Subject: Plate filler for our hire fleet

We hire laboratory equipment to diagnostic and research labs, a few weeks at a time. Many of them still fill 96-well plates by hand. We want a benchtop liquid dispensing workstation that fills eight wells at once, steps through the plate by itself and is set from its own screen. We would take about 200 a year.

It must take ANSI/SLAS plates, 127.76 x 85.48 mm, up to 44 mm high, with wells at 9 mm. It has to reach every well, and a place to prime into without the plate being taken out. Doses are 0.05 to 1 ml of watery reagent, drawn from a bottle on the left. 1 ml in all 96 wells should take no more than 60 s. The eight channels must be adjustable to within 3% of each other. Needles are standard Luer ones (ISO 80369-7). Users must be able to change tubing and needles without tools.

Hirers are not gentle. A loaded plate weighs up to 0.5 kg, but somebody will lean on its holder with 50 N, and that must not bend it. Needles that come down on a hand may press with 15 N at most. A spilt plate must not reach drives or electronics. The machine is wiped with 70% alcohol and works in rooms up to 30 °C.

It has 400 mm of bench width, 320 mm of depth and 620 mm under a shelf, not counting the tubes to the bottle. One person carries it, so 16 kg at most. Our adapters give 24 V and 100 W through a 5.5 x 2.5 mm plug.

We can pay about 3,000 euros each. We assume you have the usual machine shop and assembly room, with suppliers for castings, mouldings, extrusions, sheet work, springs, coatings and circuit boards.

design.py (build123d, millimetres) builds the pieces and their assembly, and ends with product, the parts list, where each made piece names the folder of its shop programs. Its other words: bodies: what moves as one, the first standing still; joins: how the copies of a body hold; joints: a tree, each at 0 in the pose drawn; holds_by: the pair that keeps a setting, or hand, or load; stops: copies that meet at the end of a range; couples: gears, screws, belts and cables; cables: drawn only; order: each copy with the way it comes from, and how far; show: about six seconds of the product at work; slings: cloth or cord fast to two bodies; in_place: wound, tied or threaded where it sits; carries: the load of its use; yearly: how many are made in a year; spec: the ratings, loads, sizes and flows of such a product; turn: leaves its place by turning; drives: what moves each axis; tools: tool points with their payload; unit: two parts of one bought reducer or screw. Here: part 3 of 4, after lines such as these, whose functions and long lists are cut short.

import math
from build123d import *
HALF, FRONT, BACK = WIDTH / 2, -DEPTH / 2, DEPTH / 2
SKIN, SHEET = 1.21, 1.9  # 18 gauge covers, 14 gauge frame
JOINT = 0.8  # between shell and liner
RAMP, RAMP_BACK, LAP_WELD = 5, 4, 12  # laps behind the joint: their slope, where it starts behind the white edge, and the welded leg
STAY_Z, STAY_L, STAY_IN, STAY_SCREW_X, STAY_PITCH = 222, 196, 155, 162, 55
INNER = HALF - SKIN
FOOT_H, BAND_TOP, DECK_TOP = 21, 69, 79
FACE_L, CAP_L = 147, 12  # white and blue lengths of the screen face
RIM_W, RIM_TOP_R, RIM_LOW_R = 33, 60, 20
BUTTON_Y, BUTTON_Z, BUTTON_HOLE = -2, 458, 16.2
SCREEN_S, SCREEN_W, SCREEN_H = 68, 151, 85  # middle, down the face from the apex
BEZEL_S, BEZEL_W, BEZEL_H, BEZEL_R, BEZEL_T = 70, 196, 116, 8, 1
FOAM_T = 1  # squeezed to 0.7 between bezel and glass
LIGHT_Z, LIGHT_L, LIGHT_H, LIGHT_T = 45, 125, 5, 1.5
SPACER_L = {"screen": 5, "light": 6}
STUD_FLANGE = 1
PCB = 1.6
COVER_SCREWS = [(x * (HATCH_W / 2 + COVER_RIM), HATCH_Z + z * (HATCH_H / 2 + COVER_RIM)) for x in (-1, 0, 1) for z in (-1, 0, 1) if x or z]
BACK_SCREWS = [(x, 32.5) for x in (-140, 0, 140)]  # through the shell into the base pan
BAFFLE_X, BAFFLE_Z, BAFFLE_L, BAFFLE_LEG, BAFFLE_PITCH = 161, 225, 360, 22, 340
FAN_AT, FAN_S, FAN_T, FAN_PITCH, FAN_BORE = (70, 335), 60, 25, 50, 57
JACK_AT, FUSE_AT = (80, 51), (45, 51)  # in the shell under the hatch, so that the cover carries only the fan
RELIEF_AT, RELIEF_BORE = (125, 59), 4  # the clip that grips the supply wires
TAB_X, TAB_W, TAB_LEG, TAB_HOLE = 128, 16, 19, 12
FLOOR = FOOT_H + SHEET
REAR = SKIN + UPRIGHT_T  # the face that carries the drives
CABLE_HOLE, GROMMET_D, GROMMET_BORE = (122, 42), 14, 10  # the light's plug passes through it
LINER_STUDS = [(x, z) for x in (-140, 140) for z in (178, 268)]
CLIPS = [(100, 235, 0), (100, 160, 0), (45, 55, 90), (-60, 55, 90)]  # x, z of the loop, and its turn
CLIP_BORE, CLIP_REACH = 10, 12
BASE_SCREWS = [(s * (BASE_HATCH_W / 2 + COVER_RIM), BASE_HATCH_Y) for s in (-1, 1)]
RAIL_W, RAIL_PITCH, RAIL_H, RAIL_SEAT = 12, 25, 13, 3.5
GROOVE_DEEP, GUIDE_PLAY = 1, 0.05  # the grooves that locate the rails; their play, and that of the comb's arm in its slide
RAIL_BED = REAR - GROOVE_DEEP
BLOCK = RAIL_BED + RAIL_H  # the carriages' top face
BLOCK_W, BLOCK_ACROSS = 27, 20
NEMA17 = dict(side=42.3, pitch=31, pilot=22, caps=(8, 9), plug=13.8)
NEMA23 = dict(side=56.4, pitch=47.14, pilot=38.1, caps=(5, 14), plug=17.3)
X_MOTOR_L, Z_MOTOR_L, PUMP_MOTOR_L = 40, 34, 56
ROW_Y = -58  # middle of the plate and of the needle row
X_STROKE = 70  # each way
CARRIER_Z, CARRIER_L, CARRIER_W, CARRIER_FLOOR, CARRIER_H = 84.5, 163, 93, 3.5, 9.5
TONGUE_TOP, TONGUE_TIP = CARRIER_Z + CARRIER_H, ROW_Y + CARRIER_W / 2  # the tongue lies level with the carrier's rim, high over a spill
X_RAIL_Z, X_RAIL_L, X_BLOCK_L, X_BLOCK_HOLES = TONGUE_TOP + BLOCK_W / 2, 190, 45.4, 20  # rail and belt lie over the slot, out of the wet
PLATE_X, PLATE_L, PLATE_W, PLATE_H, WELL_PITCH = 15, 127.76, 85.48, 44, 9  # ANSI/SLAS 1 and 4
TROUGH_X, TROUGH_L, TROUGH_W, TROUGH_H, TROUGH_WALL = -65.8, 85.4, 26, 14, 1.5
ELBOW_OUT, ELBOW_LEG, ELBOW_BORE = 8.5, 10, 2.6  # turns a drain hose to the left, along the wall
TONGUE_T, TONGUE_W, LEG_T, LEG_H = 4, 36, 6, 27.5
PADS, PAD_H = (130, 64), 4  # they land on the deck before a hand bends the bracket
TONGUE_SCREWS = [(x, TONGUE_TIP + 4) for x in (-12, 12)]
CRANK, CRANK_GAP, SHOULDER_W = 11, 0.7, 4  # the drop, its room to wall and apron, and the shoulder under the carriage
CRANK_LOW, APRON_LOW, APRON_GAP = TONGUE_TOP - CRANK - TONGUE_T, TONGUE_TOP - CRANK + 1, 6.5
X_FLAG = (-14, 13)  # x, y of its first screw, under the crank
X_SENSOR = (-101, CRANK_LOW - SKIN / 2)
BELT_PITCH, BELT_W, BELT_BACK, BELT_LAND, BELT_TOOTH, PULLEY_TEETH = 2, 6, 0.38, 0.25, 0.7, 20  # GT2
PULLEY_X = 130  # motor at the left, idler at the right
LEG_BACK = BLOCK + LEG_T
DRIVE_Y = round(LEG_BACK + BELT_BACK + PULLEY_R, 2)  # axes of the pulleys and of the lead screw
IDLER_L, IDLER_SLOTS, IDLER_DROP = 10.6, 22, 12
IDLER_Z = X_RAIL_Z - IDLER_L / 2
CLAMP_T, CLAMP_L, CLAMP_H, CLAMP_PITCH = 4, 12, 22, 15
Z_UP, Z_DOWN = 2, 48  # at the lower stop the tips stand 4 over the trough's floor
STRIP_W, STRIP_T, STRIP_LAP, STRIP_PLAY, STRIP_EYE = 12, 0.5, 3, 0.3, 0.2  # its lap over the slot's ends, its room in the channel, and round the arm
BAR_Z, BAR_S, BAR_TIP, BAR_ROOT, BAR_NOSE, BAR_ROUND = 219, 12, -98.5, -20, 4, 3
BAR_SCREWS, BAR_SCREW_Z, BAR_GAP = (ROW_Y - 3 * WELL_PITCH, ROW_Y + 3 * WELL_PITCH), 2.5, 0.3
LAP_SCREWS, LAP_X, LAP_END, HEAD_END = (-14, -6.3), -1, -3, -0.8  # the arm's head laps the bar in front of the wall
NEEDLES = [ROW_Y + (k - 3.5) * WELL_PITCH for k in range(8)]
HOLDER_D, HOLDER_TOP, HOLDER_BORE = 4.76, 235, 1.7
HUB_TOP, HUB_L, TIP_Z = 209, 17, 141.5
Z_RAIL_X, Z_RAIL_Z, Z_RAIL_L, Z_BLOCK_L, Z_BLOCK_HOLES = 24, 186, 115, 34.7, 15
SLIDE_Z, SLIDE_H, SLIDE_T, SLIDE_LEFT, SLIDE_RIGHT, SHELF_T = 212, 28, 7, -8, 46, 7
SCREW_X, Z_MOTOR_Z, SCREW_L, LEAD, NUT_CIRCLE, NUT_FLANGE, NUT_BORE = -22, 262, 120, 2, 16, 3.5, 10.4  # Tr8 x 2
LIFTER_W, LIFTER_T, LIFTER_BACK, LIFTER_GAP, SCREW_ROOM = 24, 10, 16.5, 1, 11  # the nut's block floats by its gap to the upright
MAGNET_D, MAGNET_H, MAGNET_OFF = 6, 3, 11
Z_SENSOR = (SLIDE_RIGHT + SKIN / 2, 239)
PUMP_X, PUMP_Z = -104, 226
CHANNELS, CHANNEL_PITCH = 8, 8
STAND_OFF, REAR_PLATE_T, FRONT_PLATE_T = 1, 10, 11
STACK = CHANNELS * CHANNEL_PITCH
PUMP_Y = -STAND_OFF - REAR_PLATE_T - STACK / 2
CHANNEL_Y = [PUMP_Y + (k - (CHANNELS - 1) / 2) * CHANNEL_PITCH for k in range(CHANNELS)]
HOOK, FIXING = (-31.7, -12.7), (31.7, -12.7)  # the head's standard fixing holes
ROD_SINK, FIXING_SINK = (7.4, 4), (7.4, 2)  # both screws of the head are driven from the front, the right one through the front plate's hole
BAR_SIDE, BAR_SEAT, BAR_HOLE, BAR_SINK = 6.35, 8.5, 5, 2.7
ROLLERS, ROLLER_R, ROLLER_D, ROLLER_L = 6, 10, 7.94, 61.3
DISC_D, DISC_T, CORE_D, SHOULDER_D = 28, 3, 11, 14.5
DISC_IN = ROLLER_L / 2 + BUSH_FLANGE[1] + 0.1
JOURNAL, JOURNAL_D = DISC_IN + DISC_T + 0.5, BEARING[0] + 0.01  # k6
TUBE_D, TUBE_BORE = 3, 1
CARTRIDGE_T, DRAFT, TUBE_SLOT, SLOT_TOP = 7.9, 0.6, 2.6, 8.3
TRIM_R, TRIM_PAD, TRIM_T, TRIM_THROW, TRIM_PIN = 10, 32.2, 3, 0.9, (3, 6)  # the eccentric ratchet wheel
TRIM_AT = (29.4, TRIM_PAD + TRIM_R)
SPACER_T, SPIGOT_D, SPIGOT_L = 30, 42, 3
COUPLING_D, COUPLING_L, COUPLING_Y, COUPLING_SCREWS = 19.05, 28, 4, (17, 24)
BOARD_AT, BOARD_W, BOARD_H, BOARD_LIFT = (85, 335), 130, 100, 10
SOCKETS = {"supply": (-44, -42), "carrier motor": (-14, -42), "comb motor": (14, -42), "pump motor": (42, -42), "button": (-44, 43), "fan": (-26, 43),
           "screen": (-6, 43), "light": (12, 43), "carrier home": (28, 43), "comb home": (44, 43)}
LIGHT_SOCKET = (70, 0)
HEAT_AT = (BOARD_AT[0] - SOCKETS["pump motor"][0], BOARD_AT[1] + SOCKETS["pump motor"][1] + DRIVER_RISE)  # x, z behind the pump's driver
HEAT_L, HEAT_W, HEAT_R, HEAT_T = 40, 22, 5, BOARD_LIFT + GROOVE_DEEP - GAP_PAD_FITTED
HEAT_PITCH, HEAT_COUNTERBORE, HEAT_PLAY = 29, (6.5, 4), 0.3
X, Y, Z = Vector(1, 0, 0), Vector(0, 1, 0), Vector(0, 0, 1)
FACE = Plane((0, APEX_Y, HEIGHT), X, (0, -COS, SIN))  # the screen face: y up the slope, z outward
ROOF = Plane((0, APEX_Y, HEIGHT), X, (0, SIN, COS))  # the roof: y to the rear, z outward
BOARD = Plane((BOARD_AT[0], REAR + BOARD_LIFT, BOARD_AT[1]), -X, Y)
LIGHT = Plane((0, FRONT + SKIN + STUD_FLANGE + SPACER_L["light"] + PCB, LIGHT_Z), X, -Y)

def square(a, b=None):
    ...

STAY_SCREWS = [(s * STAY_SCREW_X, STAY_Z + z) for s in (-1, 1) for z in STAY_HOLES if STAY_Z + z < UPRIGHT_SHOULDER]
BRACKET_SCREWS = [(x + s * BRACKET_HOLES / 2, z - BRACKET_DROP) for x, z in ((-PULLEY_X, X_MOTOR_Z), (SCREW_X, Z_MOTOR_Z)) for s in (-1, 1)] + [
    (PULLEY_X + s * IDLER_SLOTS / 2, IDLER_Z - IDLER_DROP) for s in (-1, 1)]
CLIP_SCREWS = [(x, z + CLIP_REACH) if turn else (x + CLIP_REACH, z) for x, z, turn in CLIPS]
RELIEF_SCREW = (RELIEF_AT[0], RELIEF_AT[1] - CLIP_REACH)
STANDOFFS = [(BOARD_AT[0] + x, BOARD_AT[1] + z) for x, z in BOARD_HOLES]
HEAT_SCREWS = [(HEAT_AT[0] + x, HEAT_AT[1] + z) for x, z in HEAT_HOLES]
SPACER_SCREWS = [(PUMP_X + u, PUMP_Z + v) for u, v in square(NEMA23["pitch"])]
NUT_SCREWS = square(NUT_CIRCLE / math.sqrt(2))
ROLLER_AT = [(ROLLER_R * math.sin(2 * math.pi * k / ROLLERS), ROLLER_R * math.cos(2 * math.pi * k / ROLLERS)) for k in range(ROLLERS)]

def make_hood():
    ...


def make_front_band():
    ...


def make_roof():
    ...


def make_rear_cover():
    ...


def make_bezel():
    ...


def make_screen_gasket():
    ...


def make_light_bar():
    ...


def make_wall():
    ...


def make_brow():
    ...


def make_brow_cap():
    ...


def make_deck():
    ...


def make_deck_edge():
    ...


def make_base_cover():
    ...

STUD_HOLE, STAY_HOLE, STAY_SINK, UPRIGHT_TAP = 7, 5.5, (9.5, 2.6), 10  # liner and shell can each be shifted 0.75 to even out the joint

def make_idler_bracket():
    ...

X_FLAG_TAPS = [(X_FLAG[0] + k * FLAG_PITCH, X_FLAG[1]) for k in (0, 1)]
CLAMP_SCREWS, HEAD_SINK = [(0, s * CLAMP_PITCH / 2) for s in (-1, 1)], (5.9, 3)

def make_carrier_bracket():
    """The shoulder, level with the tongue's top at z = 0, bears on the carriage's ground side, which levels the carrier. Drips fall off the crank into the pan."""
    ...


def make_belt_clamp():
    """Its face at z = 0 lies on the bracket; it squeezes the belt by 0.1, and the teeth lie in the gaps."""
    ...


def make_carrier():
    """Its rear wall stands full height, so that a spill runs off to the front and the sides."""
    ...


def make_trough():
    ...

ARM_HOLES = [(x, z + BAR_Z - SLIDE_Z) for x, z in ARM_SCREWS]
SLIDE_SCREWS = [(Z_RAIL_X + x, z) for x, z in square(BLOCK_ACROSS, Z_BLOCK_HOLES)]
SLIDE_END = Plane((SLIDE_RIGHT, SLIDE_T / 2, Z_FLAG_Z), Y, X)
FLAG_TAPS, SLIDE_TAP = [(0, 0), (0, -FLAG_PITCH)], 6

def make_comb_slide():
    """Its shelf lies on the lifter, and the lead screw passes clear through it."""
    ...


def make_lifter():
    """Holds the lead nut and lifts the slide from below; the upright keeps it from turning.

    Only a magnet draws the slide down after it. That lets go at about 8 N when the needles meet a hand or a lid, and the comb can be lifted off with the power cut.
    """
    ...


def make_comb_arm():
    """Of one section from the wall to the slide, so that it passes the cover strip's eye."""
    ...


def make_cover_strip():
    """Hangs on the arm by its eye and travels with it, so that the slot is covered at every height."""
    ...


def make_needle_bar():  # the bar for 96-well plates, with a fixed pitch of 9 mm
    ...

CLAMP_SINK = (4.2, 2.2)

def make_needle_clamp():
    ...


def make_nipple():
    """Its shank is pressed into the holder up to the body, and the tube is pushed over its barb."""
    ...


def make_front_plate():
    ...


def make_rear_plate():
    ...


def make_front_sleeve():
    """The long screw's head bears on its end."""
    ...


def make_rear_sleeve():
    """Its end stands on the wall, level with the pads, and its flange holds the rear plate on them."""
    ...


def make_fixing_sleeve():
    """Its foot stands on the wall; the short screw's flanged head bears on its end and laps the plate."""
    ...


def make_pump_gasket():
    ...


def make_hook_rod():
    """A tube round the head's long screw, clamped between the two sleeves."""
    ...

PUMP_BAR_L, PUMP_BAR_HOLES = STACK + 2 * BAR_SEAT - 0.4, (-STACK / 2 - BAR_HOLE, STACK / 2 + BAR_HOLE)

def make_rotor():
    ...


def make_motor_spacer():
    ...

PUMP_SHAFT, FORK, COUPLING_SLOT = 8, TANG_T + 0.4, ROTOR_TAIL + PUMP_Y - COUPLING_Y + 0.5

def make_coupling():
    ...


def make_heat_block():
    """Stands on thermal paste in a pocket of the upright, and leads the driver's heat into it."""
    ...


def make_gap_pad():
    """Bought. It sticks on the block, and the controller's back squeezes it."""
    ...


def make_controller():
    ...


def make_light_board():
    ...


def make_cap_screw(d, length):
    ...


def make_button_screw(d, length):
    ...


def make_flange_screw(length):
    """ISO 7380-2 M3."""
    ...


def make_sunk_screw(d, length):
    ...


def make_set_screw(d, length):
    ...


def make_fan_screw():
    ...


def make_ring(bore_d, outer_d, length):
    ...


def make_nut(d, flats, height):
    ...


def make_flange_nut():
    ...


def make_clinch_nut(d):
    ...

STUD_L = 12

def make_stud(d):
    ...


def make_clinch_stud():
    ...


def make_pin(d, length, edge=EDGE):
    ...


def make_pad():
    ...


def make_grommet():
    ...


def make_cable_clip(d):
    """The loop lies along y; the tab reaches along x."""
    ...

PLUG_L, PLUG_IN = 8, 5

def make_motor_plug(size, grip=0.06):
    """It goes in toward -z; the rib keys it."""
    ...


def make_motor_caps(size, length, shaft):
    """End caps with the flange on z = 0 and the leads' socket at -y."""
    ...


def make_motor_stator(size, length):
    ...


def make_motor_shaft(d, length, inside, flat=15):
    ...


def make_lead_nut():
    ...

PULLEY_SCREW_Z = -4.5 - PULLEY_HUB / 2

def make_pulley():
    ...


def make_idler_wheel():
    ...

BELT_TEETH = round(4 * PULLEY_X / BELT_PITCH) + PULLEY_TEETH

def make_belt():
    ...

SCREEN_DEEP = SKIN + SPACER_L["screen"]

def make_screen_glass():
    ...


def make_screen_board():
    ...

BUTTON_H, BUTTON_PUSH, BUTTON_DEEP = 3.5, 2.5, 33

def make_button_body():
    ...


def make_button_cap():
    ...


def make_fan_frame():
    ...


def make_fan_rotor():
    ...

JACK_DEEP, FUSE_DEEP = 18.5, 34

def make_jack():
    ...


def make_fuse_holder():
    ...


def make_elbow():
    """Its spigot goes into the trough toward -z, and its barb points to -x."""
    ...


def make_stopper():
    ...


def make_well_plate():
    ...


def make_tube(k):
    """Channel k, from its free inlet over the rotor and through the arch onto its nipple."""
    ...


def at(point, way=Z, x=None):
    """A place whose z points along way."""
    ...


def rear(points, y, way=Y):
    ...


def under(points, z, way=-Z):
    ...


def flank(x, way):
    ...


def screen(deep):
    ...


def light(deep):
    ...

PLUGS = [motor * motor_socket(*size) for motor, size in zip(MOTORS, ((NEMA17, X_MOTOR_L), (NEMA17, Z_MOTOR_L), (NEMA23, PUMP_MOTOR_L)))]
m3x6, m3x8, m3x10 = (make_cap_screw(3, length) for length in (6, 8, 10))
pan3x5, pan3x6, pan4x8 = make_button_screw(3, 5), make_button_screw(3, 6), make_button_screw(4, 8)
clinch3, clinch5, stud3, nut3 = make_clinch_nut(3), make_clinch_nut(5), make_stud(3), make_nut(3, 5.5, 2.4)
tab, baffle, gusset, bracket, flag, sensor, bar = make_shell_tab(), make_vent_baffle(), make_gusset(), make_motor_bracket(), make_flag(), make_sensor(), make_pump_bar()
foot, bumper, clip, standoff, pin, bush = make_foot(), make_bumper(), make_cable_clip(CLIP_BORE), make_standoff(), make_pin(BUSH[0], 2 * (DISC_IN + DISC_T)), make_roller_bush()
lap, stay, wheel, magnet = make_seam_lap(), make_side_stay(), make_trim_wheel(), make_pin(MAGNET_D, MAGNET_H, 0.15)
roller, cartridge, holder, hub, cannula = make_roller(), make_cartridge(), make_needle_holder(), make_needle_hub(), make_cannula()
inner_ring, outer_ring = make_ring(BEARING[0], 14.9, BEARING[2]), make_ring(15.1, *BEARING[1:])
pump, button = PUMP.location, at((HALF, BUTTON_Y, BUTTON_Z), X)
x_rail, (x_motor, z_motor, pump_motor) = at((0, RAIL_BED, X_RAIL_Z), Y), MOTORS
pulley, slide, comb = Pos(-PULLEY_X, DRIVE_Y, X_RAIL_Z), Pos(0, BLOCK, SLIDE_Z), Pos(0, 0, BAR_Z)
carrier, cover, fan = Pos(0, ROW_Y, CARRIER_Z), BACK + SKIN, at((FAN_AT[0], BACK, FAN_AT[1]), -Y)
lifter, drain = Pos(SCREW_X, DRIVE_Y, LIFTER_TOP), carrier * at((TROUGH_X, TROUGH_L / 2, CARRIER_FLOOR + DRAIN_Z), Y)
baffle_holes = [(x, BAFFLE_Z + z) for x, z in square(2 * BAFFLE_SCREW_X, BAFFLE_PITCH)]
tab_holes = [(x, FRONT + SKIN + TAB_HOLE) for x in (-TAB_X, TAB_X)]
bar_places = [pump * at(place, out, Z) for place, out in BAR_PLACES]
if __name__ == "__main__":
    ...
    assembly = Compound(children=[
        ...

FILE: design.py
        Pos(PULLEY_X, REAR, IDLER_Z) * make_idler_bracket(),  # Idler bracket-1
        *[p * pan4x8 for p in rear(BRACKET_SCREWS, REAR + SHEET)],  # Bracket screw
        x_motor * make_motor_caps(NEMA17, X_MOTOR_L, 5),  # Carrier motor caps-1
        x_motor * make_motor_stator(NEMA17, X_MOTOR_L),  # Carrier motor stator-1
        x_motor * Rot(0, 0, 180) * make_motor_shaft(5, 24, 6.8),  # Carrier motor shaft-1
        z_motor * make_motor_caps(NEMA17, Z_MOTOR_L, 8),  # Comb motor caps-1
        z_motor * make_motor_stator(NEMA17, Z_MOTOR_L),  # Comb motor stator-1
        z_motor * make_motor_shaft(8, SCREW_L, 6.8, flat=0),  # Lead screw-1
        *[motor * Pos(x, y, SHEET) * m3x6 for motor in (x_motor, z_motor) for x, y in square(NEMA17["pitch"])],  # Motor screw
        pulley * make_pulley(),  # Pulley-1
        *[pulley * at(way * r + Z * PULLEY_SCREW_Z, way) * make_set_screw(3, 5) for way, r in ((X, 7.5), (Y, 7))],  # Pulley screw
        Pos(PULLEY_X, DRIVE_Y, X_RAIL_Z) * make_idler_wheel(),  # Idler wheel-1
        Pos(PULLEY_X, DRIVE_Y, IDLER_Z) * make_ring(5.05, 7.5, IDLER_L),  # Idler sleeve-1
        at((PULLEY_X, DRIVE_Y, IDLER_Z - SHEET), -Z) * clinch5,  # Idler nut-1
        Pos(PULLEY_X, DRIVE_Y, IDLER_Z + IDLER_L) * make_cap_screw(5, 16),  # Idler screw-1
        Pos(0, DRIVE_Y, X_RAIL_Z) * make_belt(),  # Belt-1
        Pos(0, 0, TONGUE_TOP) * make_carrier_bracket(),  # Carrier bracket-1
        *[x_rail * Pos(x, y, RAIL_H + LEG_T - HEAD_SINK[1]) * m3x6 for x, y in square(X_BLOCK_HOLES, BLOCK_ACROSS)],  # Carriage screw
        at((0, LEG_BACK, X_RAIL_Z), -Y) * make_belt_clamp(),  # Belt clamp-1
        *[x_rail * Pos(x, y, RAIL_H + LEG_T + CLAMP_T) * m3x8 for x, y in CLAMP_SCREWS],  # Belt clamp screw
        Pos(*X_FLAG, CRANK_LOW - SKIN) * flag,  # Flag-1
        slide * at(SLIDE_END.origin + X * SKIN, -X, -Z) * flag,  # Flag-2
        *[p * pan3x5 for p in under(X_FLAG_TAPS, CRANK_LOW - SKIN) + [slide * SLIDE_END.location * Pos(*p, SKIN) for p in FLAG_TAPS]],  # Flag screw
        carrier * make_carrier(),  # Carrier-1
        *[p * make_button_screw(3, 10) for p in under(TONGUE_SCREWS, TONGUE_TOP, Z)],  # Carrier screw
        *[carrier * Pos(x, y) * make_pad() for x, y in square(*PADS)],  # Carrier pad
        carrier * Pos(TROUGH_X, 0, CARRIER_FLOOR) * make_trough(),  # Trough-1
        drain * make_elbow(),  # Drain elbow-1
        drain * at((-ELBOW_LEG, 0, ELBOW_OUT), -X) * make_stopper(),  # Drain plug-1
        carrier * Pos(PLATE_X, 0, CARRIER_FLOOR) * make_well_plate(),  # Well plate-1
        slide * make_comb_slide(),  # Comb slide-1
        *[slide * p * m3x10 for p in rear(SLIDE_SCREWS, SLIDE_T)],  # Slide screw
        lifter * make_lifter(),  # Lifter-1
        *[lifter * Pos(0, MAGNET_OFF, z) * magnet for z in (0, -MAGNET_H)],  # Magnet
        lifter * at((0, 0, -LIFTER_T), -Z) * make_lead_nut(),  # Lead nut-1
        *[lifter * p * make_cap_screw(3, 12) for p in under(NUT_SCREWS, -LIFTER_T - NUT_FLANGE)],  # Lead nut screw
        comb * make_comb_arm(),  # Comb arm-1
        *[slide * p * make_cap_screw(3, 14) for p in rear(ARM_HOLES, SLIDE_T)],  # Arm screw
        comb * at((0, SKIN + (GROOVE_DEEP + STRIP_T) / 2, 0), -Y) * make_cover_strip(),  # Cover strip-1
        comb * make_needle_bar(),  # Needle bar-1
        *[comb * at((BAR_S / 2, y, 0), X) * make_sunk_screw(3, 12) for y in LAP_SCREWS],  # Lap screw
        comb * make_needle_clamp(),  # Needle clamp-1
        *[comb * at((BAR_S / 2 - CLAMP_SINK[1], y, BAR_SCREW_Z), X) * make_cap_screw(2, 8) for y in BAR_SCREWS],  # Needle clamp screw
        *[Pos(0, y, HUB_TOP) * holder for y in NEEDLES],  # Needle holder
        *[Pos(0, y, HOLDER_TOP) * make_nipple() for y in NEEDLES],  # Nipple
        *[Pos(0, y, HUB_TOP) * hub for y in NEEDLES],  # Needle hub
        *[Pos(0, y, HUB_TOP) * cannula for y in NEEDLES],  # Cannula
        at((PUMP_X, REAR, PUMP_Z), -Y) * make_motor_spacer(),  # Motor spacer-1
        pump_motor * make_motor_caps(NEMA23, PUMP_MOTOR_L, PUMP_SHAFT),  # Pump motor caps-1
        pump_motor * make_motor_stator(NEMA23, PUMP_MOTOR_L),  # Pump motor stator-1
        pump_motor * make_motor_shaft(PUMP_SHAFT, 21, 3.8),  # Pump motor shaft-1
        *[p * make_cap_screw(4, 40) for p in rear(SPACER_SCREWS, REAR + SPACER_T + 5)],  # Pump motor screw
        *[p * make_motor_plug(NEMA17) for p in PLUGS[:2]],  # Motor plug
        PLUGS[2] * make_motor_plug(NEMA23),  # Pump motor plug-1
        at((PUMP_X, COUPLING_Y, PUMP_Z), -Y) * make_coupling(),  # Coupling-1
        *[Pos(PUMP_X, COUPLING_Y + y, PUMP_Z + 8.5) * make_set_screw(4, 5) for y in COUPLING_SCREWS],  # Coupling screw
        at((PUMP_X, 0, PUMP_Z), -Y) * make_pump_gasket(),  # Pump gasket-1
        pump * Pos(0, 0, -STACK / 2) * make_rear_plate(),  # Rear plate-1

        pump * Pos(0, 0, STACK / 2) * make_front_plate(),  # Front plate-1
        pump * at((*HOOK, STACK / 2), Z) * make_front_sleeve(),  # Front sleeve-1
        pump * at((*HOOK, -STACK / 2), -Z) * make_rear_sleeve(),  # Rear sleeve-1
        pump * Pos(*FIXING, -STACK / 2 - REAR_PLATE_T - STAND_OFF) * make_fixing_sleeve(),  # Fixing sleeve-1
        pump * Pos(*HOOK) * make_hook_rod(),  # Hook rod-1
        *[p * bar for p in bar_places],  # Pump bar
        *[p * Pos(x, 0, BAR_SIDE / 2 - BAR_SINK) * make_cap_screw(2.5, 10) for p in bar_places for x in PUMP_BAR_HOLES],  # Pump bar screw
        pump * Pos(*HOOK, STACK / 2 + FRONT_PLATE_T - ROD_SINK[1]) * make_cap_screw(4, 90),  # Pump screw-1
        pump * Pos(*FIXING, -STACK / 2 - FIXING_SINK[1]) * make_flange_screw(16),  # Short pump screw-1
        pump * make_rotor(),  # Rotor-1
        *[pump * at(way * JOURNAL, way) * inner_ring for way in (Z, -Z)],  # Bearing inner ring
        *[pump * at(way * JOURNAL, way) * outer_ring for way in (Z, -Z)],  # Bearing outer ring
        *[pump * Pos(*p) * roller for p in ROLLER_AT],  # Roller
        *[pump * Pos(*p) * at(way * ROLLER_L / 2, way) * bush for way in (Z, -Z) for p in ROLLER_AT],  # Roller bush
        *[pump * Pos(*p, -DISC_IN - DISC_T) * pin for p in ROLLER_AT],  # Roller pin
        *[at((PUMP_X, y + CARTRIDGE_T / 2, PUMP_Z), -Y) * cartridge for y in CHANNEL_Y],  # Cartridge
        *[at((PUMP_X + TRIM_AT[0], y + TRIM_T / 2, PUMP_Z + TRIM_AT[1]), -Y) * wheel for y in CHANNEL_Y],  # Trim wheel
        *[at((PUMP_X + TRIM_AT[0], y + TRIM_PIN[1] / 2, PUMP_Z + TRIM_AT[1]), -Y) * make_pin(*TRIM_PIN) for y in CHANNEL_Y],  # Trim pin
        Location() * make_tube(7),  # Tube A-1
        Location() * make_tube(6),  # Tube B-1
        Location() * make_tube(5),  # Tube C-1
        Location() * make_tube(4),  # Tube D-1
        Location() * make_tube(3),  # Tube E-1
        Location() * make_tube(2),  # Tube F-1
        Location() * make_tube(1),  # Tube G-1
        Location() * make_tube(0),  # Tube H-1
        rear([CABLE_HOLE], SKIN)[0] * make_grommet(),  # Grommet-1
        *[p * standoff for p in rear(STANDOFFS, REAR)],  # Standoff
        rear([HEAT_AT], RAIL_BED)[0] * make_heat_block(),  # Heat block-1
        *[p * m3x10 for p in rear(HEAT_SCREWS, RAIL_BED + HEAT_T - HEAT_COUNTERBORE[1])],  # Heat block screw
        rear([HEAT_AT], RAIL_BED + HEAT_T)[0] * make_gap_pad(),  # Thermal pad-1
        BOARD.location * make_controller(),  # Controller-1
        *[p * m3x6 for p in rear(STANDOFFS, REAR + BOARD_LIFT + PCB)],  # Controller screw
        *[at((x, REAR, z), Y, Z if turn else X) * clip for x, z, turn in CLIPS],  # Cable clip
        *[p * pan4x8 for p in rear(CLIP_SCREWS, REAR + 2)],  # Clip screw
        Location() * make_hood(),  # Hood-1
        Pos(0, FRONT, FOOT_H) * make_front_band(),  # Front band-1
        Location() * make_roof(),  # Roof-1
        at((0, FRONT + SKIN, BAND_TOP - RAMP_BACK), -X, Z) * lap,  # Seam lap-1
        FACE.location * at((0, RAMP_BACK - FACE_L, -SKIN), X, -Y) * lap,  # Seam lap-2
        *[at((s * INNER, RIM_W + RAMP_BACK, STAY_Z), Z * -s, -Y) * stay for s in (-1, 1)],  # Side stay
        *[p * make_clinch_nut(4) for p in rear(STAY_SCREWS, REAR + SKIN)],  # Stay nut
        *[p * pan4x8 for p in rear(STAY_SCREWS, SKIN + STAY_SINK[1], -Y)],  # Stay screw
        *[p * pan3x6 for p in rear(BACK_SCREWS, BACK)],  # Back screw
        *[Pos(x, FRONT + SKIN, FLOOR) * tab for x in (-TAB_X, TAB_X)],  # Shell tab
        *[p * clinch3 for p in under(tab_holes, FLOOR + SKIN, Z)],  # Tab nut
        *[p * pan3x6 for p in under(tab_holes, FOOT_H)],  # Tab screw
        *[p * make_button_screw(2.5, 6) for p in flank(HALF, 1)],  # Side screw
        at((-BAFFLE_X, BACK - SKIN, BAFFLE_Z), Z, -X) * baffle,  # Vent baffle-1
        at((BAFFLE_X, BACK - SKIN, BAFFLE_Z), -Z, X) * baffle,  # Vent baffle-2
        *[p * clinch3 for p in rear(baffle_holes, BACK - 2 * SKIN, -Y)],  # Baffle nut
        *[p * pan3x6 for p in rear(baffle_holes, BACK)],  # Baffle screw
        FACE.location * Pos(0, -BEZEL_S) * make_bezel(),  # Bezel-1
        FACE.location * Pos(0, -SCREEN_S, -FOAM_T) * make_screen_gasket(),  # Screen gasket-1
        FACE.location * Pos(0, -SCREEN_S) * make_screen_glass(),  # Screen glass-1
        FACE.location * Pos(0, -SCREEN_S) * make_screen_board(),  # Screen board-1
        *[p * make_clinch_stud() for p in screen(0)],  # Screen stud
        *[p * make_ring(3.2, 6, SPACER_L["screen"]) for p in screen(SKIN)],  # Screen spacer
        *[p * nut3 for p in screen(SCREEN_DEEP + PCB)],  # Screen nut
        button * make_button_body(),  # Button body-1
        button * make_button_cap(),  # Button cap-1
        button * at((0, 0, -SKIN), -Z) * make_nut(16, 18, 3),  # Button nut-1
        at((0, FRONT + SKIN, LIGHT_Z), -Y) * make_light_bar(),  # Light bar-1
        LIGHT.location * make_light_board(),  # Light board-1
        *[p * stud3 for p in light(0)],  # Light stud
        *[p * make_ring(3.2, 6, SPACER_L["light"]) for p in light(STUD_FLANGE)],  # Light spacer
        *[p * nut3 for p in light(STUD_FLANGE + SPACER_L["light"] + PCB)],  # Light nut
        Location() * make_wall(),  # Wall-1
        Location() * make_brow(),  # Brow-1
        Location() * make_brow_cap(),  # Brow cap-1
        Pos(0, 0, DECK_TOP - SKIN) * make_deck(),  # Deck-1
        Pos(0, FRONT, BAND_TOP + JOINT) * make_deck_edge(),  # Deck edge-1
        *[p * make_stud(4) for p in rear(LINER_STUDS, SKIN)],  # Liner stud
        *[p * make_flange_nut() for p in rear(LINER_STUDS, REAR)],  # Liner nut
        at((0, cover, 0), -Y) * make_rear_cover(),  # Rear cover-1
        *[p * clinch3 for p in rear(COVER_SCREWS, BACK - SKIN, -Y)],  # Cover nut
        *[p * pan3x6 for p in rear(COVER_SCREWS, cover)],  # Cover screw
        at((RELIEF_AT[0], BACK - SKIN, RELIEF_AT[1]), -Y, -Z) * make_cable_clip(RELIEF_BORE),  # Relief clip-1
        rear([RELIEF_SCREW], BACK)[0] * pan4x8,  # Relief screw-1
        rear([RELIEF_SCREW], BACK - SKIN - 2, -Y)[0] * make_nut(4, 7, 3.2),  # Relief nut-1
        Pos(0, 0, FOOT_H - SKIN) * make_base_cover(),  # Base cover-1
        *[p * clinch3 for p in under(BASE_SCREWS, FLOOR, Z)],  # Base cover nut
        *[p * pan3x6 for p in under(BASE_SCREWS, FOOT_H - SKIN)],  # Base cover screw
        fan * make_fan_frame(),  # Fan frame-1
        fan * make_fan_rotor(),  # Fan rotor-1
        *[fan * at((x, y, -SKIN), -Z) * make_fan_screw() for x, y in square(FAN_PITCH)],  # Fan screw
        rear([JACK_AT], BACK)[0] * make_jack(),  # Supply socket-1
        rear([JACK_AT], BACK - SKIN, -Y)[0] * make_nut(12, 14, 4.3),  # Supply socket nut-1
        rear([FUSE_AT], BACK)[0] * make_fuse_holder(),  # Fuse holder-1
        rear([FUSE_AT], BACK - SKIN, -Y)[0] * make_nut(12, 14, 3),  # Fuse holder nut-1
    ])


# ---- The product
WHITE, BLUE, IVORY = "#ececec paint", "#2c4a80 paint", "#e4e4dc plastic"
STEEL, STAINLESS, ALUMINIUM, ACETAL = "steel DC01", "stainless steel 304", "aluminium 6061-T6", "acetal (POM)"
TUBES = [f"Tube {row}" for row in "ABCDEFGH"]


def copies(name, last, first=1):
    return [f"{name}-{k}" for k in range(first, last + 1)]


def ones(*names):
    return [f"{name}-1" for name in names]


def made(material, finish, *names):
    return {name: {"folder": name.lower().replace(" ", "_"), "material": material, "finish": finish} for name in names}


def standard(size, *names, **more):
    return {name: {"bought": size, **more} for name in names}


def unit(name, material, finish, grams, **more):
    return {"bought": name, "material": material, "finish": finish, "grams": grams, **more}


def thread(male, d, pitch, start, end, points=((0, 0),)):
    return [{"male": male, "d": d, "pitch": pitch, "from": [x, y, start], "to": [x, y, end]} for x, y in points]


def put(names, way, travel=30, **more):
    return {"put": [names] if isinstance(names, str) else names, "from": list(way), "travel": travel, **more}


def group(name, first, *steps):
    return {"group": name, "steps": [{"put": [first] if isinstance(first, str) else first}, *steps]}


def cable(d, finish, *points):
    return {"d": d, "finish": finish, "through": [["frame", list(p)] for p in points]}


def socket(name, lift=0):
    """The mouth of a keyed socket on the controller, or a point over it."""
    return tuple(BOARD.from_local_coords((*SOCKETS[name], PCB + 8 + lift)))


def plugged(name, lift=14):
    return socket(name), socket(name, lift)


def into_motor(k):
    return [tuple((PLUGS[k] * Pos(0, 0, PLUG_L + lift)).position) for lift in (12, 0)]


def clipped(k, u, v):
    """Through cable clip k, u and v off the middle of its loop."""
    x, z, turn = CLIPS[k]
    y = REAR + 1 + CLIP_BORE / 2 + v
    return [(x - s, y, z + u) if turn else (x - u, y, z - s) for s in (-9, 9)]


def relieved(side):
    """Through the clip beside the supply socket, under (-1) or over (1) its middle."""
    return [(RELIEF_AT[0] + s, BACK - SKIN - 1 - RELIEF_BORE / 2, RELIEF_AT[1] + side) for s in (-9, 9)]


X_MOTOR = "hybrid stepper motor NEMA 17, 40 long, 1.8 degrees, 1.7 A, 0.42 N m, with lead socket"
Z_MOTOR = f"hybrid stepper motor NEMA 17, 34 long, 1.3 A, 0.28 N m, with lead screw Tr8 x 2 x {SCREW_L} and nut"
PUMP_MOTOR = "hybrid stepper motor NEMA 23, 56 long, 1.8 degrees, 2.8 A, 1.2 N m, with lead socket"
X_RAIL = f"profile rail and carriage miniature 12, long, {X_RAIL_L} long, 3.72 kN"
Z_RAIL = f"profile rail and carriage miniature 12, standard, {Z_RAIL_L} long, 2.84 kN"
IDLER = "timing idler GT2, 20 teeth, 6 mm belt, on two ball bearings, bore 5"
SCREEN = "7 inch colour touchscreen module with serial port, 5 V 3 W"
BUTTON = "panel push button 16 mm, latching, raised head, 3 A, lit 24 V"
FAN = "axial fan 60 x 60 x 25 with brushless motor, 24 V 2 W, 38 m3/h"
JACK = "DC supply socket for a 5.5 x 2.5 plug, M12 bush, 24 V 5 A"
FUSE = "panel fuse holder 5 x 20, M12, with fuse T 5 A"
NEEDLE = "blunt dispensing needle 15G x 50 with Luer hub, tip reduced to 0.6"
MOTOR_TAPS = thread(False, 3, 0.5, 0, -4.5, square(NEMA17["pitch"]))
INWARD = -FACE.z_dir
COLUMN_1, TO_TROUGH = 5.5 * WELL_PITCH - PLATE_X, -TROUGH_X  # carrier positions under the needles

product = {
    "name": "Liquid dispensing workstation",
    "yearly": 200,
    "pieces": {
        **made(STEEL, WHITE, "Hood", "Front band", "Roof", "Shell tab", "Seam lap", "Side stay", "Rear cover"),
        **made(STEEL, BLUE, "Wall", "Brow", "Brow cap", "Deck", "Deck edge"),
        **made(STEEL, "#1d3f9a paint", "Vent baffle"),
        **made(STEEL, "zinc steel", "Base pan", "Base cover", "Gusset", "Motor bracket", "Idler bracket", "Flag"),
        **made(STAINLESS, "stainless steel", "Hook rod"),
        **made("stainless steel 303", "stainless steel", "Rotor", "Roller", "Coupling", "Front sleeve", "Rear sleeve", "Fixing sleeve"),
        **made("stainless steel 316", "stainless steel", "Nipple"),
        **made(ALUMINIUM, "#2c4a80 anodised aluminium", "Upright"),
        **made(ALUMINIUM, "#dcdcde anodised aluminium", "Carrier", "Carrier bracket", "Needle clamp"),
        **made("aluminium 7075-T6", "#dcdcde anodised aluminium", "Needle bar"),
        **made("aluminium 7075-T6", "anodised aluminium", "Comb arm"),
        **made(ALUMINIUM, "aluminium", "Comb slide", "Belt clamp", "Motor spacer", "Pump bar", "Heat block"),
        **made(ACETAL, IVORY, "Front plate", "Rear plate", "Cartridge", "Trim wheel", "Needle holder", "Lifter"),
        **made("PP", "white plastic", "Trough"),
        **made("PETG", "#16389a plastic", "Bezel"),
        **made("PETG", "#2fa4ec plastic", "Light bar"),
        **made("foam", "white foam", "Pump gasket"),
        **made(ACETAL, "black plastic", "Cover strip"),
        **made("foam", "black foam", "Screen gasket"),
        **made("FR4", "green plastic", "Controller", "Light board"),
        **standard("CLINCH M5", "Foot nut", "Idler nut"),
        **standard("CLINCH M4", "Gusset nut", "Stay nut"),
        **standard("CLINCH M3", "Back nut", "Tab nut", "Cover nut", "Baffle nut", "Base cover nut"),
        **standard("CLINCH M2.5", "Side nut"),
        **standard("STUD M3x12", "Screen stud"),
        **standard("ISO4762 M2x8", "Needle clamp screw", finish="stainless steel"),
        **standard("ISO4762 M2.5x10", "Pump bar screw", finish="blackened stainless steel"),
        **standard("ISO4762 M3x6", "Motor screw", "Controller screw", "Carriage screw"),
        **standard("ISO4762 M3x8", "Rail screw", "Sensor screw", "Belt clamp screw"),
        **standard("ISO4762 M3x10", "Bumper screw", "Slide screw", "Heat block screw"),
        **standard("ISO4762 M3x12", "Lead nut screw", finish="stainless steel"),
        **standard("ISO4762 M3x14", "Arm screw", finish="stainless steel"),
        **standard("ISO4762 M4x90", "Pump screw", finish="stainless steel"),
        **standard("ISO4762 M4x40", "Pump motor screw"),
        **standard("ISO4762 M5x10", "Foot screw"),
        **standard("ISO4762 M5x16", "Idler screw"),
        **standard("ISO7380 M2.5x6", "Side screw", finish="blackened steel"),
        **standard("ISO7380 M3x5", "Flag screw"),
        **standard("ISO7380 M3x6", "Tab screw", "Baffle screw", "Cover screw", "Back screw", "Base cover screw"),
        **standard("ISO7380 M3x10", "Upright screw"),
        **standard("ISO7380 M4x8", "Gusset screw", "Bracket screw", "Clip screw", "Relief screw", "Stay screw"),
        **standard("ISO7380 M3x10", "Carrier screw", finish="stainless steel"),
        **standard("ISO10642 M3x12", "Lap screw", finish="stainless steel"),
        **standard("ISO2338 3x6", "Trim pin", finish="stainless steel"),
        **standard("MAGNET 6x3", "Magnet"),
        **standard("ISO4026 M3x5", "Pulley screw"),
        **standard("ISO4026 M4x5", "Coupling screw"),
        **standard("TAPPING 5.5x9.5", "Fan screw"),
        **standard("ISO4032 M3", "Screen nut", "Light nut"),
        **standard("ISO4032 M4", "Relief nut"),
        **standard("FOOT 10x4", "Carrier pad"),
        **standard("BEARING 6801", "Bearing inner ring", "Bearing outer ring"),
        "Short pump screw": unit("flanged button head socket screw M3 x 16, ISO 7380-2, A2", STAINLESS, "stainless steel", 1.1, threads=thread(True, 3, 0.5, 0, -16)),
        "Liner nut": unit("hexagon nut M4 with a 10 mm flange, DIN 6923", "mild steel S235", "zinc steel", 1.2, threads=thread(False, 4, 0.7, 0, 4.6)),
        "Grommet": unit("cable grommet for a 14 mm hole in 6.4 plate, bore 10", "rubber", "black rubber", 1),
        "Thermal pad": unit("thermal gap pad 20 x 20 x 2, soft silicone, 3 W/mK, insulating, self-adhesive", "silicone", "grey rubber", 2),
        "Drain elbow": unit("elbow hose connector, 4 mm spigot to 4 mm barb", "PP", "white plastic", 0.2),
        "Drain plug": unit("silicone stopper with head, for a 2.5 mm hole", "silicone", "white rubber", 0.07),
        "Light stud": unit("weld stud M3 x 12, ISO 13918 PT, steel 4.8, copper plated", "mild steel S235", "copper plated steel", 0.6,
                           threads=thread(True, 3, 0.5, 2, STUD_L)),
        "Liner stud": unit("weld stud M4 x 12, ISO 13918 PT, steel 4.8, copper plated", "mild steel S235", "copper plated steel", 1.1,
                           threads=thread(True, 4, 0.7, 2, STUD_L)),
        "Screen spacer": unit("round spacer M3 x 5, bore 3.2, outside 6, nylon", "PA6", "white plastic", 0.07),
        "Light spacer": unit("round spacer M3 x 6, bore 3.2, outside 6, nylon", "PA6", "white plastic", 0.14),
        "Standoff": unit("brass board pillar M3, 10 high, with a 6 mm stud", "brass", "brass", 2.2,
                         threads=thread(True, 3, 0.5, 0, -6) + thread(False, 3, 0.5, BOARD_LIFT, 4)),
        "Foot": unit("tapered rubber foot 28 x 21 with moulded-in washer, screw hole M5", "rubber", "black rubber", 11),
        "Bumper": unit("rubber bumper 10 x 10 with moulded-in washer, screw hole M3", "rubber", "black rubber", 0.8),
        "Cable clip": unit("moulded nylon cable clamp, loop 10, screw hole M4", "PA6", "black plastic", 0.7),
        "Relief clip": unit("moulded nylon cable clamp, loop 4, screw hole M4", "PA6", "black plastic", 0.4),
        "Roller pin": unit("hardened and ground stainless shaft 3 h6 x 69", "stainless steel 420", "ground steel", 3.8),
        "Roller bush": unit("flanged plain bush 3 x 4.5 x 5, flange 7.5, plastic", "filled pa6 with solid lubricant", "dark grey plastic", 0.09),
        "Carrier rail": unit(X_RAIL, "bearing steel", "ground steel", 124),
        "Carrier carriage": unit(X_RAIL, "bearing steel", "ground steel", 54,
                                 threads=thread(False, 3, 0.5, RAIL_H, RAIL_H - 3.5, square(X_BLOCK_HOLES, BLOCK_ACROSS))),
        "Comb rail": unit(Z_RAIL, "bearing steel", "ground steel", 75),
        "Comb carriage": unit(Z_RAIL, "bearing steel", "ground steel", 34, threads=thread(False, 3, 0.5, RAIL_H, RAIL_H - 3.5, square(Z_BLOCK_HOLES, BLOCK_ACROSS))),
        "Carrier motor caps": unit(X_MOTOR, "die-cast aluminium", "aluminium", 53, threads=MOTOR_TAPS),
        "Carrier motor stator": unit(X_MOTOR, "laminated steel", "black paint", 223),
        "Carrier motor shaft": unit(X_MOTOR, "stainless steel 303", "ground steel", 4),
        "Comb motor caps": unit(Z_MOTOR, "die-cast aluminium", "aluminium", 54, threads=MOTOR_TAPS),
        "Comb motor stator": unit(Z_MOTOR, "laminated steel", "black paint", 160),
        "Lead screw": unit(Z_MOTOR, STAINLESS, "rolled steel", 42, threads=thread(True, 8, LEAD, 3, SCREW_L)),
        "Lead nut": unit(Z_MOTOR, "brass", "brass", 14, threads=thread(False, 8, LEAD, -10, 5)),
        "Pump motor caps": unit(PUMP_MOTOR, "die-cast aluminium", "aluminium", 106),
        "Pump motor stator": unit(PUMP_MOTOR, "laminated steel", "black paint", 585),
        "Pump motor shaft": unit(PUMP_MOTOR, "stainless steel 303", "ground steel", 9),
        "Motor plug": unit("keyed crimp plug, 6 ways at 2 mm, 2 A", "PA6", "white plastic", 0.4),
        "Pump motor plug": unit("keyed crimp plug, 6 ways at 2.5 mm, 3 A", "PA6", "white plastic", 0.5),
        "Pulley": unit("flanged GT2 pulley with 20 teeth and two M3 set screws, for a 5 mm shaft", "aluminium 6061", "aluminium", 6,
                       threads=[{"male": False, "d": 3, "pitch": 0.5, "from": list(way * 2.5 + Z * PULLEY_SCREW_Z),
                                 "to": list(way * 8 + Z * PULLEY_SCREW_Z)} for way in (X, Y)]),
        "Idler wheel": unit(IDLER, "aluminium 6061", "aluminium", 4),
        "Idler sleeve": unit(IDLER, "bearing steel", "ground steel", 2),
        "Belt": unit(f"timing belt round-tooth 2 mm, 6 wide, endless, {BELT_TEETH * BELT_PITCH} long, {BELT_TEETH} teeth", "rubber", "black rubber", 4,
                     flexible=True),
        "Home sensor": unit("slotted light barrier, 5 mm gap, NPN, 5 to 24 V, with lead", "PBT-GF30", "black plastic", 3),
        "Screen glass": unit(SCREEN, "glass", "#c4dcea plastic", 150),
        "Screen board": unit(SCREEN, "FR4", "green plastic", 85),
        "Button body": unit(BUTTON, "PC", "white plastic", 8, threads=thread(True, 16, 1, 0, -15)),
        "Button cap": unit(BUTTON, "PC", "white plastic", 0.5),
        "Button nut": unit(BUTTON, "nickel brass", "nickel", 2.4, threads=thread(False, 16, 1, 0, 3)),
        "Fan frame": unit(FAN, "PBT-GF30", "black plastic", 38),
        "Fan rotor": unit(FAN, "PBT-GF30", "dark grey plastic", 26),
        "Supply socket": unit(JACK, "PA6-GF30", "black plastic", 2.6, threads=thread(True, 12, 1, 0, -14)),
        "Supply socket nut": unit(JACK, "brass", "nickel", 2, threads=thread(False, 12, 1, 0, 4.3)),
        "Fuse holder": unit(FUSE, "bakelite", "black plastic", 6, threads=thread(True, 12, 1, 0, -10)),
        "Fuse holder nut": unit(FUSE, "brass", "nickel", 1.5, threads=thread(False, 12, 1, 0, 3)),
        "Needle hub": unit(NEEDLE, "PP", "#14244a plastic", 0.25),
        "Cannula": unit(NEEDLE, STAINLESS, "#e6e8ec stainless steel", 0.6),
        **{name: unit("platinum-cured silicone pump tube 3 x 1 bore, 600 long, with two stops", "silicone", "#d4d8dc rubber", 4.4, tube=TUBE_D) for name in TUBES},
        "Well plate": unit("96 deep-well plate, ANSI/SLAS", "PP", "white plastic", 95, prop=True),
    },
    "bodies": {
        "frame": ["Base pan-1"],
        "carrier": ones("Carrier carriage", "Carrier bracket", "Belt clamp", "Flag", "Carrier", "Trough", "Drain elbow", "Drain plug", "Well plate")
        + copies("Carriage screw", 4) + copies("Belt clamp screw", 2) + copies("Flag screw", 2) + copies("Carrier screw", 2) + copies("Carrier pad", 4),
        "pulley": ones("Carrier motor shaft", "Pulley") + copies("Pulley screw", 2),
        "idler": ["Idler wheel-1"],
        "comb": ones("Comb carriage", "Comb slide", "Lifter", "Lead nut", "Comb arm", "Cover strip", "Needle bar", "Needle clamp") + ["Flag-2"]
        + copies("Magnet", 2) + copies("Flag screw", 4, 3) + copies("Slide screw", 4)
        + copies("Lead nut screw", 4) + copies("Arm screw", 2) + copies("Lap screw", 2) + copies("Needle clamp screw", 2)
        + copies("Needle holder", CHANNELS) + copies("Nipple", CHANNELS) + copies("Needle hub", CHANNELS) + copies("Cannula", CHANNELS),
        "lead screw": ["Lead screw-1"],
        "rotor": ones("Rotor", "Coupling", "Pump motor shaft") + copies("Coupling screw", 2) + copies("Bearing inner ring", 2) + copies("Roller pin", ROLLERS),
        **{f"roller {k}": [f"Roller-{k}", f"Roller bush-{k}", f"Roller bush-{k + ROLLERS}"] for k in range(1, ROLLERS + 1)},
        "fan": ["Fan rotor-1"],
        "button": ["Button cap-1"],
    },
    "joins": [
        # set screws, and screws that go into metal on the moving parts, get threadlocker
        # laser or TIG seams, ground flush; tabs, laps and stays are spot welded and the studs are welded by capacitor discharge
        *[["Hood-1", name, "weld"] for name in ones("Front band", "Roof") + ["Seam lap-2"] + copies("Side stay", 2)],
        *[["Front band-1", name, "weld"] for name in ["Seam lap-1"] + copies("Shell tab", 2) + copies("Light stud", 2)],
        *[["Brow-1", name, "weld"] for name in ones("Wall", "Brow cap", "Deck", "Deck edge")],
        *[["Deck-1", name, "weld"] for name in ones("Wall", "Deck edge")],
        *[["Wall-1", name, "weld"] for name in copies("Liner stud", 4)],
        *[["Base pan-1", name, "press"] for name in copies("Foot nut", 4) + copies("Side nut", 4) + copies("Back nut", 3) + copies("Base cover nut", 2)],
        *[["Hood-1", name, "press"] for name in copies("Screen stud", 4)],
        *[["Roof-1", name, "press"] for name in copies("Cover nut", 8)],
        *[[f"Side stay-{k // 3 + 1}", f"Stay nut-{k + 1}", "press"] for k in range(6)],
        *[[f"Gusset-{k // 2 + 1}", f"Gusset nut-{k + 1}", "press"] for k in range(4)],
        *[[f"Vent baffle-{k // 2 + 1}", f"Baffle nut-{k + 1}", "press"] for k in range(4)],
        *[[f"Shell tab-{k}", f"Tab nut-{k}", "press"] for k in (1, 2)],
        ["Idler bracket-1", "Idler nut-1", "press"],
        *[[f"{name} motor caps-1", f"Motor plug-{k}", "press"] for k, name in enumerate(("Carrier", "Comb"), 1)],
        ["Pump motor caps-1", "Pump motor plug-1", "press"],
        ["Comb slide-1", "Magnet-1", "glue"],
        ["Lifter-1", "Magnet-2", "press"],
        ["Magnet-1", "Magnet-2", "magnet"],
        *[["Carrier-1", name, "glue"] for name in copies("Carrier pad", 4)],
        ["Heat block-1", "Thermal pad-1", "glue"],
        ["Hood-1", "Bezel-1", "glue"],
        ["Bezel-1", "Screen gasket-1", "glue"],
        ["Front band-1", "Light bar-1", "glue"],
        *[["Rotor-1", name, "press"] for name in copies("Bearing inner ring", 2) + copies("Roller pin", ROLLERS)],
        ["Front plate-1", "Bearing outer ring-1", "press"],
        ["Rear plate-1", "Bearing outer ring-2", "press"],
        ["Front plate-1", "Front sleeve-1", "press"],
        *[["Rear plate-1", name, "press"] for name in ones("Rear sleeve", "Fixing sleeve")],
        *[[f"Roller-{k % ROLLERS + 1}", f"Roller bush-{k + 1}", "press"] for k in range(2 * ROLLERS)],
        # each cartridge is snapped on the hook rod and latched under the bar; it swings up to change the tube, and its wheel is set by a finger
        *[[holder, name, "snap"] for holder in ones("Hook rod", "Pump bar") for name in copies("Cartridge", CHANNELS)],
        *[[f"Cartridge-{k}", f"Trim pin-{k}", "press"] for k in range(1, CHANNELS + 1)],
        *[["Needle clamp-1", name, "clamp"] for name in copies("Needle holder", CHANNELS)],
        *[[f"Needle holder-{k}", f"{name}-{k}", "press"] for name in ("Nipple", "Needle hub") for k in range(1, CHANNELS + 1)],
        *[[f"{name}-1", f"{holder}-{CHANNELS - k}", "press"] for holder in ("Cartridge", "Nipple") for k, name in enumerate(TUBES)],
        ["Trough-1", "Drain elbow-1", "press"],
        ["Drain elbow-1", "Drain plug-1", "press"],
        ["Trough-1", "Carrier-1", "rests"],
        ["Well plate-1", "Carrier-1", "rests"],
    ],
    "joints": [
        {"name": "carrier", "type": "slide", "on": "frame", "moves": "carrier", "at": [0, BLOCK, X_RAIL_Z], "axis": [1, 0, 0], "range": [-X_STROKE, X_STROKE]},
        {"name": "comb", "type": "slide", "on": "frame", "moves": "comb", "at": [Z_RAIL_X, BLOCK, SLIDE_Z], "axis": [0, 0, 1], "range": [-Z_DOWN, Z_UP]},
        {"name": "pump", "type": "hinge", "on": "frame", "moves": "rotor", "at": [PUMP_X, PUMP_Y, PUMP_Z], "axis": [0, 1, 0]},
        {"name": "pulley", "type": "hinge", "on": "frame", "moves": "pulley", "at": [-PULLEY_X, DRIVE_Y, X_RAIL_Z], "axis": [0, 0, 1]},
        {"name": "idler", "type": "hinge", "on": "frame", "moves": "idler", "at": [PULLEY_X, DRIVE_Y, X_RAIL_Z], "axis": [0, 0, 1]},
        {"name": "lead screw", "type": "hinge", "on": "frame", "moves": "lead screw", "at": [SCREW_X, DRIVE_Y, Z_MOTOR_Z], "axis": [0, 0, 1]},
        *[{"name": f"roller {k}", "type": "hinge", "on": "rotor", "moves": f"roller {k}", "at": [PUMP_X + u, PUMP_Y, PUMP_Z + v], "axis": [0, 1, 0]}
          for k, (u, v) in enumerate(ROLLER_AT, 1)],
        {"name": "fan", "type": "hinge", "on": "frame", "moves": "fan", "at": [FAN_AT[0], BACK, FAN_AT[1]], "axis": [0, 1, 0]},
        {"name": "button", "type": "slide", "on": "frame", "moves": "button", "at": [HALF, BUTTON_Y, BUTTON_Z], "axis": [-1, 0, 0], "range": [0, BUTTON_PUSH],
         "holds_by": ["Button body-1", "Button cap-1"]},
    ],
    "stops": [
        {"joint": "carrier", "at": -X_STROKE, "between": ["Carrier carriage-1", "Bumper-1"]},
        {"joint": "carrier", "at": X_STROKE, "between": ["Carrier carriage-1", "Bumper-2"]},
        {"joint": "comb", "at": -Z_DOWN, "between": ["Comb carriage-1", "Bumper-3"]},
        {"joint": "comb", "at": Z_UP, "between": ["Comb carriage-1", "Bumper-4"]},
    ],
    "couples": [
        {"follows": "pulley", "drive": "carrier", "ratio": 360 / (PULLEY_TEETH * BELT_PITCH), "between": ["Pulley-1", "Belt clamp-1"], "belt": "Belt-1"},
        {"follows": "idler", "drive": "pulley", "between": ["Idler wheel-1", "Pulley-1"], "belt": "Belt-1"},
        {"follows": "lead screw", "drive": "comb", "ratio": -360 / LEAD, "between": ["Lead screw-1", "Lead nut-1"], "unit": True},
    ],
    # the tubes are hoses, held in the cartridges and on the nipples, whose arches take up the comb's stroke
    "slings": [[f"{name}-1", "frame", "comb"] for name in TUBES],
    # Peak is what each motor gives at its driver's current, at most; rated is what is left at full speed, or the belt's working pull.
    # The comb's shunts hold its motor to 0.51 A rms, 0.11 N m, which lifts with 120 N; downward the magnet passes on 8 N at most.
    # Eight tubes ask about 0.27 N m of the pump, which moves 57 microlitres a channel in a turn.
    "drives": [
        {"joint": "carrier", "by": ["Carrier motor caps-1", "Carrier motor shaft-1"], "rated": 26, "peak": 45, "speed": 50},
        {"joint": "comb", "by": ["Comb motor caps-1", "Lead screw-1"], "rated": 60, "peak": 120, "speed": 20},
        {"joint": "pump", "by": ["Pump motor caps-1", "Pump motor shaft-1"], "rated": 0.45, "peak": 0.8, "speed": 3600},
        {"joint": "fan", "by": ["Fan frame-1", "Fan rotor-1"], "rated": 0.002, "peak": 0.004, "speed": 27000},
    ],
    "tools": [
        {"on": "Carrier-1", "at": [PLATE_X, ROW_Y, CARRIER_Z + CARRIER_FLOOR], "payload_kg": 0.5},
        {"on": "Needle bar-1", "at": [0, ROW_Y, TIP_Z], "payload_kg": 0.1},
    ],
    # Rails: 24 V 4.2 A from the external adapter, by the supply socket and the 5 A fuse to J1. The button (J2) works relay K1 and, in series with it,
    #   soft-start transistor Q3, which feed all that follows: either one cuts the drives. 5 V 2 A from converter U2; 3.3 V 0.1 A from regulator U3.
    # Carrier motor, 1.6 A peak: driver U4, socket J3. Comb motor, 0.72 A peak: driver U5, J4. Pump motor, 2.7 A peak: driver U6, J5.
    #   At full speed the pump takes 39 W, and the machine 60 W. Each driver's stall output goes to U1.
    # Fan, 24 V 0.08 A: J6. Touchscreen, 5 V 0.6 A and serial port: J7. Light bar, 24 V 0.02 A: J8, switched by Q1.
    # Home sensors, 5 V: J9 (carrier) and J10 (comb), to inputs of U1. There are no brakes or encoders.
    "cables": [
        cable(2, "red plastic", (JACK_AT[0], BACK - JACK_DEEP, JACK_AT[1]), (JACK_AT[0] - 3, 105, 51), (62, 91, 49), (FUSE_AT[0] + 2, 95, 47),
              (FUSE_AT[0], BACK - FUSE_DEEP, FUSE_AT[1] + 4)),
        cable(2, "red plastic", (FUSE_AT[0], BACK - FUSE_DEEP, FUSE_AT[1]), (50, 90, 57), (85, 98, 62), (104, 128, 59), *relieved(-1), (146, 124, 62), (140, 100, 85),
              (131, 80, 170), (127, 60, 250), (130, 48, 287), socket("supply")),
        cable(2, "black plastic", (JACK_AT[0], BACK - JACK_DEEP, JACK_AT[1] + 4), (86, 110, 57), (104, 129, 62), *relieved(1), (144, 126, 65), (137, 102, 87),
              (134, 82, 170), (131, 62, 250), (133, 48, 287), socket("supply")),
        cable(4.5, "grey plastic", *plugged("carrier motor"), (99, 48, 275), (99, 24, 256), *clipped(0, 0, 2.2), *clipped(1, 0, 2.2), (99, 34, 136), (96, 56, 110),
              (88, 48, 76), (72, 22, 57), *clipped(2, 0, 2.2), *clipped(3, 0, 2.2), (-88, 36, 60), (-100, 72, 95), (-112, 90, 138), *into_motor(0)),
        cable(4.5, "grey plastic", *plugged("comb motor"), (58, 64, 292), (25, 85, 292), (-6, 87, 291.5), *into_motor(1)),
        cable(5.5, "grey plastic", *plugged("pump motor"), (36, 60, 276), (5, 78, 225), (-50, 86, 166), (-87, 86.5, 158), *into_motor(2)),
        cable(3, "black plastic", *plugged("carrier home"), (62, 52, 360), (90, 54, 290), (95, 22, 258), *clipped(0, 2.4, -2), *clipped(1, 2.4, -2),
              (94, 30, 137), (91, 53, 110), (84, 44, 79), (70, 16, 60), *clipped(2, 2.4, -2), *clipped(3, 2.4, -2),
              (-92, 13, 54), (-107, 15, 59), (-110, 15.5, 69), (X_SENSOR[0] - 3.2, REAR + 8, X_SENSOR[1] - 5)),
        cable(3, "black plastic", *plugged("comb home"), (36, 52, 360), (28, 48, 290), (44, 20, 262), (Z_SENSOR[0], REAR + 3.5, Z_SENSOR[1] + 3.2)),
        cable(3, "black plastic", *plugged("light"), (80, 54, 360), (106, 56, 290), (105, 22, 258), *clipped(0, -2.4, -2), *clipped(1, -2.4, -2),
              (104, 30, 137), (104, 55, 110), (112, 54, 66), (120, 36, 44),
              (CABLE_HOLE[0], 16, CABLE_HOLE[1]), (CABLE_HOLE[0], -8, CABLE_HOLE[1]), (96, -60, 29), (71, -105, 36), (LIGHT_SOCKET[0], LIGHT.origin.Y, LIGHT_Z)),
        cable(4, "black plastic", *plugged("button"), (126, 50, 402), (116, 30, 440), (122, 2, 457), (HALF - BUTTON_DEEP, BUTTON_Y, BUTTON_Z)),
        cable(4, "black plastic", *plugged("screen"), (84, 62, 400), (60, 60, 436), (55, 10, 432), tuple(FACE.from_local_coords((60, -SCREEN_S - 38, -32))),
              tuple(FACE.from_local_coords((60, -SCREEN_S - 38, -SCREEN_DEEP - PCB - 6)))),
        # the fan's lead hangs in a loop, so that the cover can be stood on the bench before it is unplugged
        cable(2.5, "black plastic", *plugged("fan"), (116, 70, 360), (112, 96, 280), (104, 112, 150), (86, 120, 122), (70, 126, 150), (70, 131, 275), (FAN_AT[0], BACK - 4, FAN_AT[1] - FAN_S / 2)),
    ],
    "order": [
        {"put": ["Base pan-1"]},
        put(copies("Foot nut", 4) + copies("Base cover nut", 2), Z), put(copies("Side nut", 2), X), put(copies("Side nut", 4, 3), -X), put(copies("Back nut", 3), -Y),
        put(copies("Foot", 4), -Z), put(copies("Foot screw", 4), -Z),
        put("Upright-1", Z), put(copies("Upright screw", 3), -Z), put("Grommet-1", Y),
        *[step for k in (1, 2) for step in (group(f"gusset {k}", f"Gusset-{k}", put(copies("Gusset nut", 2 * k, 2 * k - 1), Z, 10)), put(f"@gusset {k}", Z, 120))],
        put(copies("Gusset screw", 4), Y, 15), put(copies("Gusset screw", 8, 5), -Z),

        put(ones("Carrier rail", "Carrier carriage"), Y), put(ones("Comb rail", "Comb carriage"), Y),
        put(copies("Rail screw", 3) + copies("Rail screw", 8, 6) + copies("Rail screw", 11, 9), Y),
        put(copies("Rail screw", 5, 4) + copies("Rail screw", 13, 12), Y, aside={"Carrier carriage-1": [50, 0, 0], "Comb carriage-1": [0, 0, -50]}),
        put(copies("Bumper", 5), Y), put(copies("Bumper screw", 5), Y),
        put(copies("Home sensor", 2), Y), put(copies("Sensor screw", 4), Y),
        group("tongue", "Carrier bracket-1", put("Flag-1", -Z), put(copies("Flag screw", 2), -Z)),
        {"put": ["@tongue"], "path": [[0, 0, -CRANK - 0.5], [0, 50, 0]]}, put(copies("Carriage screw", 4), Y),
        group("carrier drive", "Motor bracket-1", put(ones("Carrier motor caps", "Carrier motor stator", "Carrier motor shaft"), Z),
              put(copies("Motor screw", 4), -Z),
              put("Pulley-1", -Z), put("Pulley screw-1", X, 15), put("Pulley screw-2", Y, 15)),
        put("@carrier drive", Y, 60), put(copies("Bracket screw", 2), Y),
        group("tensioner", "Idler bracket-1", put("Idler nut-1", -Z), put(ones("Idler wheel", "Idler sleeve"), Z), put("Idler screw-1", Z)),
        put("@tensioner", Y, 60), put(copies("Bracket screw", 6, 5), Y, 140),
        {"put": ["Belt-1"], "in_place": "wound"},  # an endless belt, slipped over both wheels while the idler is slack
        {"put": ["Belt clamp-1"], "path": [[0, 2, 0], [0, 0, -20], [0, 40, 0]]}, put(copies("Belt clamp screw", 2), Y),
        group("lift", "Motor bracket-2", put(ones("Comb motor caps", "Comb motor stator", "Lead screw"), Z, SCREW_L + 10), put(copies("Motor screw", 8, 5), -Z)),
        group("lifter", "Lifter-1", put("Magnet-2", Z), put("Lead nut-1", -Z), put(copies("Lead nut screw", 4), -Z)),
        group("slide", "Comb slide-1", put("Magnet-1", -Z), put("Flag-2", X), put(copies("Flag screw", 4, 3), X), put("@lifter", -Z)),
        put("@slide", Y, 40), put(copies("Slide screw", 4), Y),
        put("@lift", Z, SCREW_L + 10), put(copies("Bracket screw", 4, 3), Y),
        group("pump drive", ones("Pump motor caps", "Pump motor stator", "Pump motor shaft"), put("Coupling-1", -Y), put(copies("Coupling screw", 2), Z)),
        put("Motor spacer-1", Y), put("@pump drive", Y, 50), put(copies("Pump motor screw", 4), Y, 60),
        put("Heat block-1", Y), put(copies("Heat block screw", 2), Y), put("Thermal pad-1", Y),
        put(copies("Standoff", 4), Y), put("Controller-1", Y), put(copies("Controller screw", 4), Y),
        put(copies("Cable clip", 4), Y), put(copies("Clip screw", 4), Y), put(copies("Motor plug", 2), Y), put("Pump motor plug-1", -Z),
        *[group(f"baffle {k}", f"Vent baffle-{k}", put(copies("Baffle nut", 2 * k, 2 * k - 1), -Y)) for k in (1, 2)],
        *[group(f"stay {k}", f"Side stay-{k}", put(copies("Stay nut", 3 * k, 3 * k - 2), Y, 10)) for k in (1, 2)],
        group("band", "Front band-1", put("Seam lap-1", Y), put(copies("Shell tab", 2), Y), put(copies("Light stud", 2), Y), put(copies("Tab nut", 2), Z)),
        group("shell", "Hood-1", put(copies("Screen stud", 4), -INWARD), put("Seam lap-2", INWARD), put("@stay 1", X), put("@stay 2", -X),
              put("Roof-1", Y, 200), put("@band", -Y), put(copies("Cover nut", 8), -Y),
              put("@baffle 1", -Y), put("@baffle 2", -Y), put(copies("Baffle screw", 4), Y),
              put(copies("Screen spacer", 4), INWARD), put(ones("Screen glass", "Screen board"), INWARD), put(copies("Screen nut", 4), INWARD),
              put("Screen gasket-1", -INWARD), put("Bezel-1", -INWARD),
              put(ones("Button body", "Button cap"), X, 40), put("Button nut-1", -X, 40),
              put("Light bar-1", Y), put(copies("Light spacer", 2), Y), put("Light board-1", Y), put(copies("Light nut", 2), Y),
              put(ones("Supply socket", "Fuse holder"), Y, 40), put(ones("Supply socket nut", "Fuse holder nut"), -Y, 40),
              put("Relief clip-1", -Y), put("Relief screw-1", Y), put("Relief nut-1", -Y)),
        put("@shell", Z, 400),
        put(copies("Side screw", 2), -X), put(copies("Side screw", 4, 3), X), put(copies("Tab screw", 2), -Z), put(copies("Back screw", 3), Y),
        put(copies("Stay screw", 6), -Y),
        group("liner", "Wall-1", put(copies("Liner stud", 4), Y), put("Brow-1", -Y, 140), put("Brow cap-1", ROOF.z_dir), put("Deck-1", -Z), put("Deck edge-1", -Y)),
        put("Cover strip-1", -Y), put("@liner", -Y, 180), put(copies("Liner nut", 4), Y),
        *[group(f"roller {k}", f"Roller-{k}", put(f"Roller bush-{k}", -Y), put(f"Roller bush-{k + ROLLERS}", Y)) for k in range(1, ROLLERS + 1)],
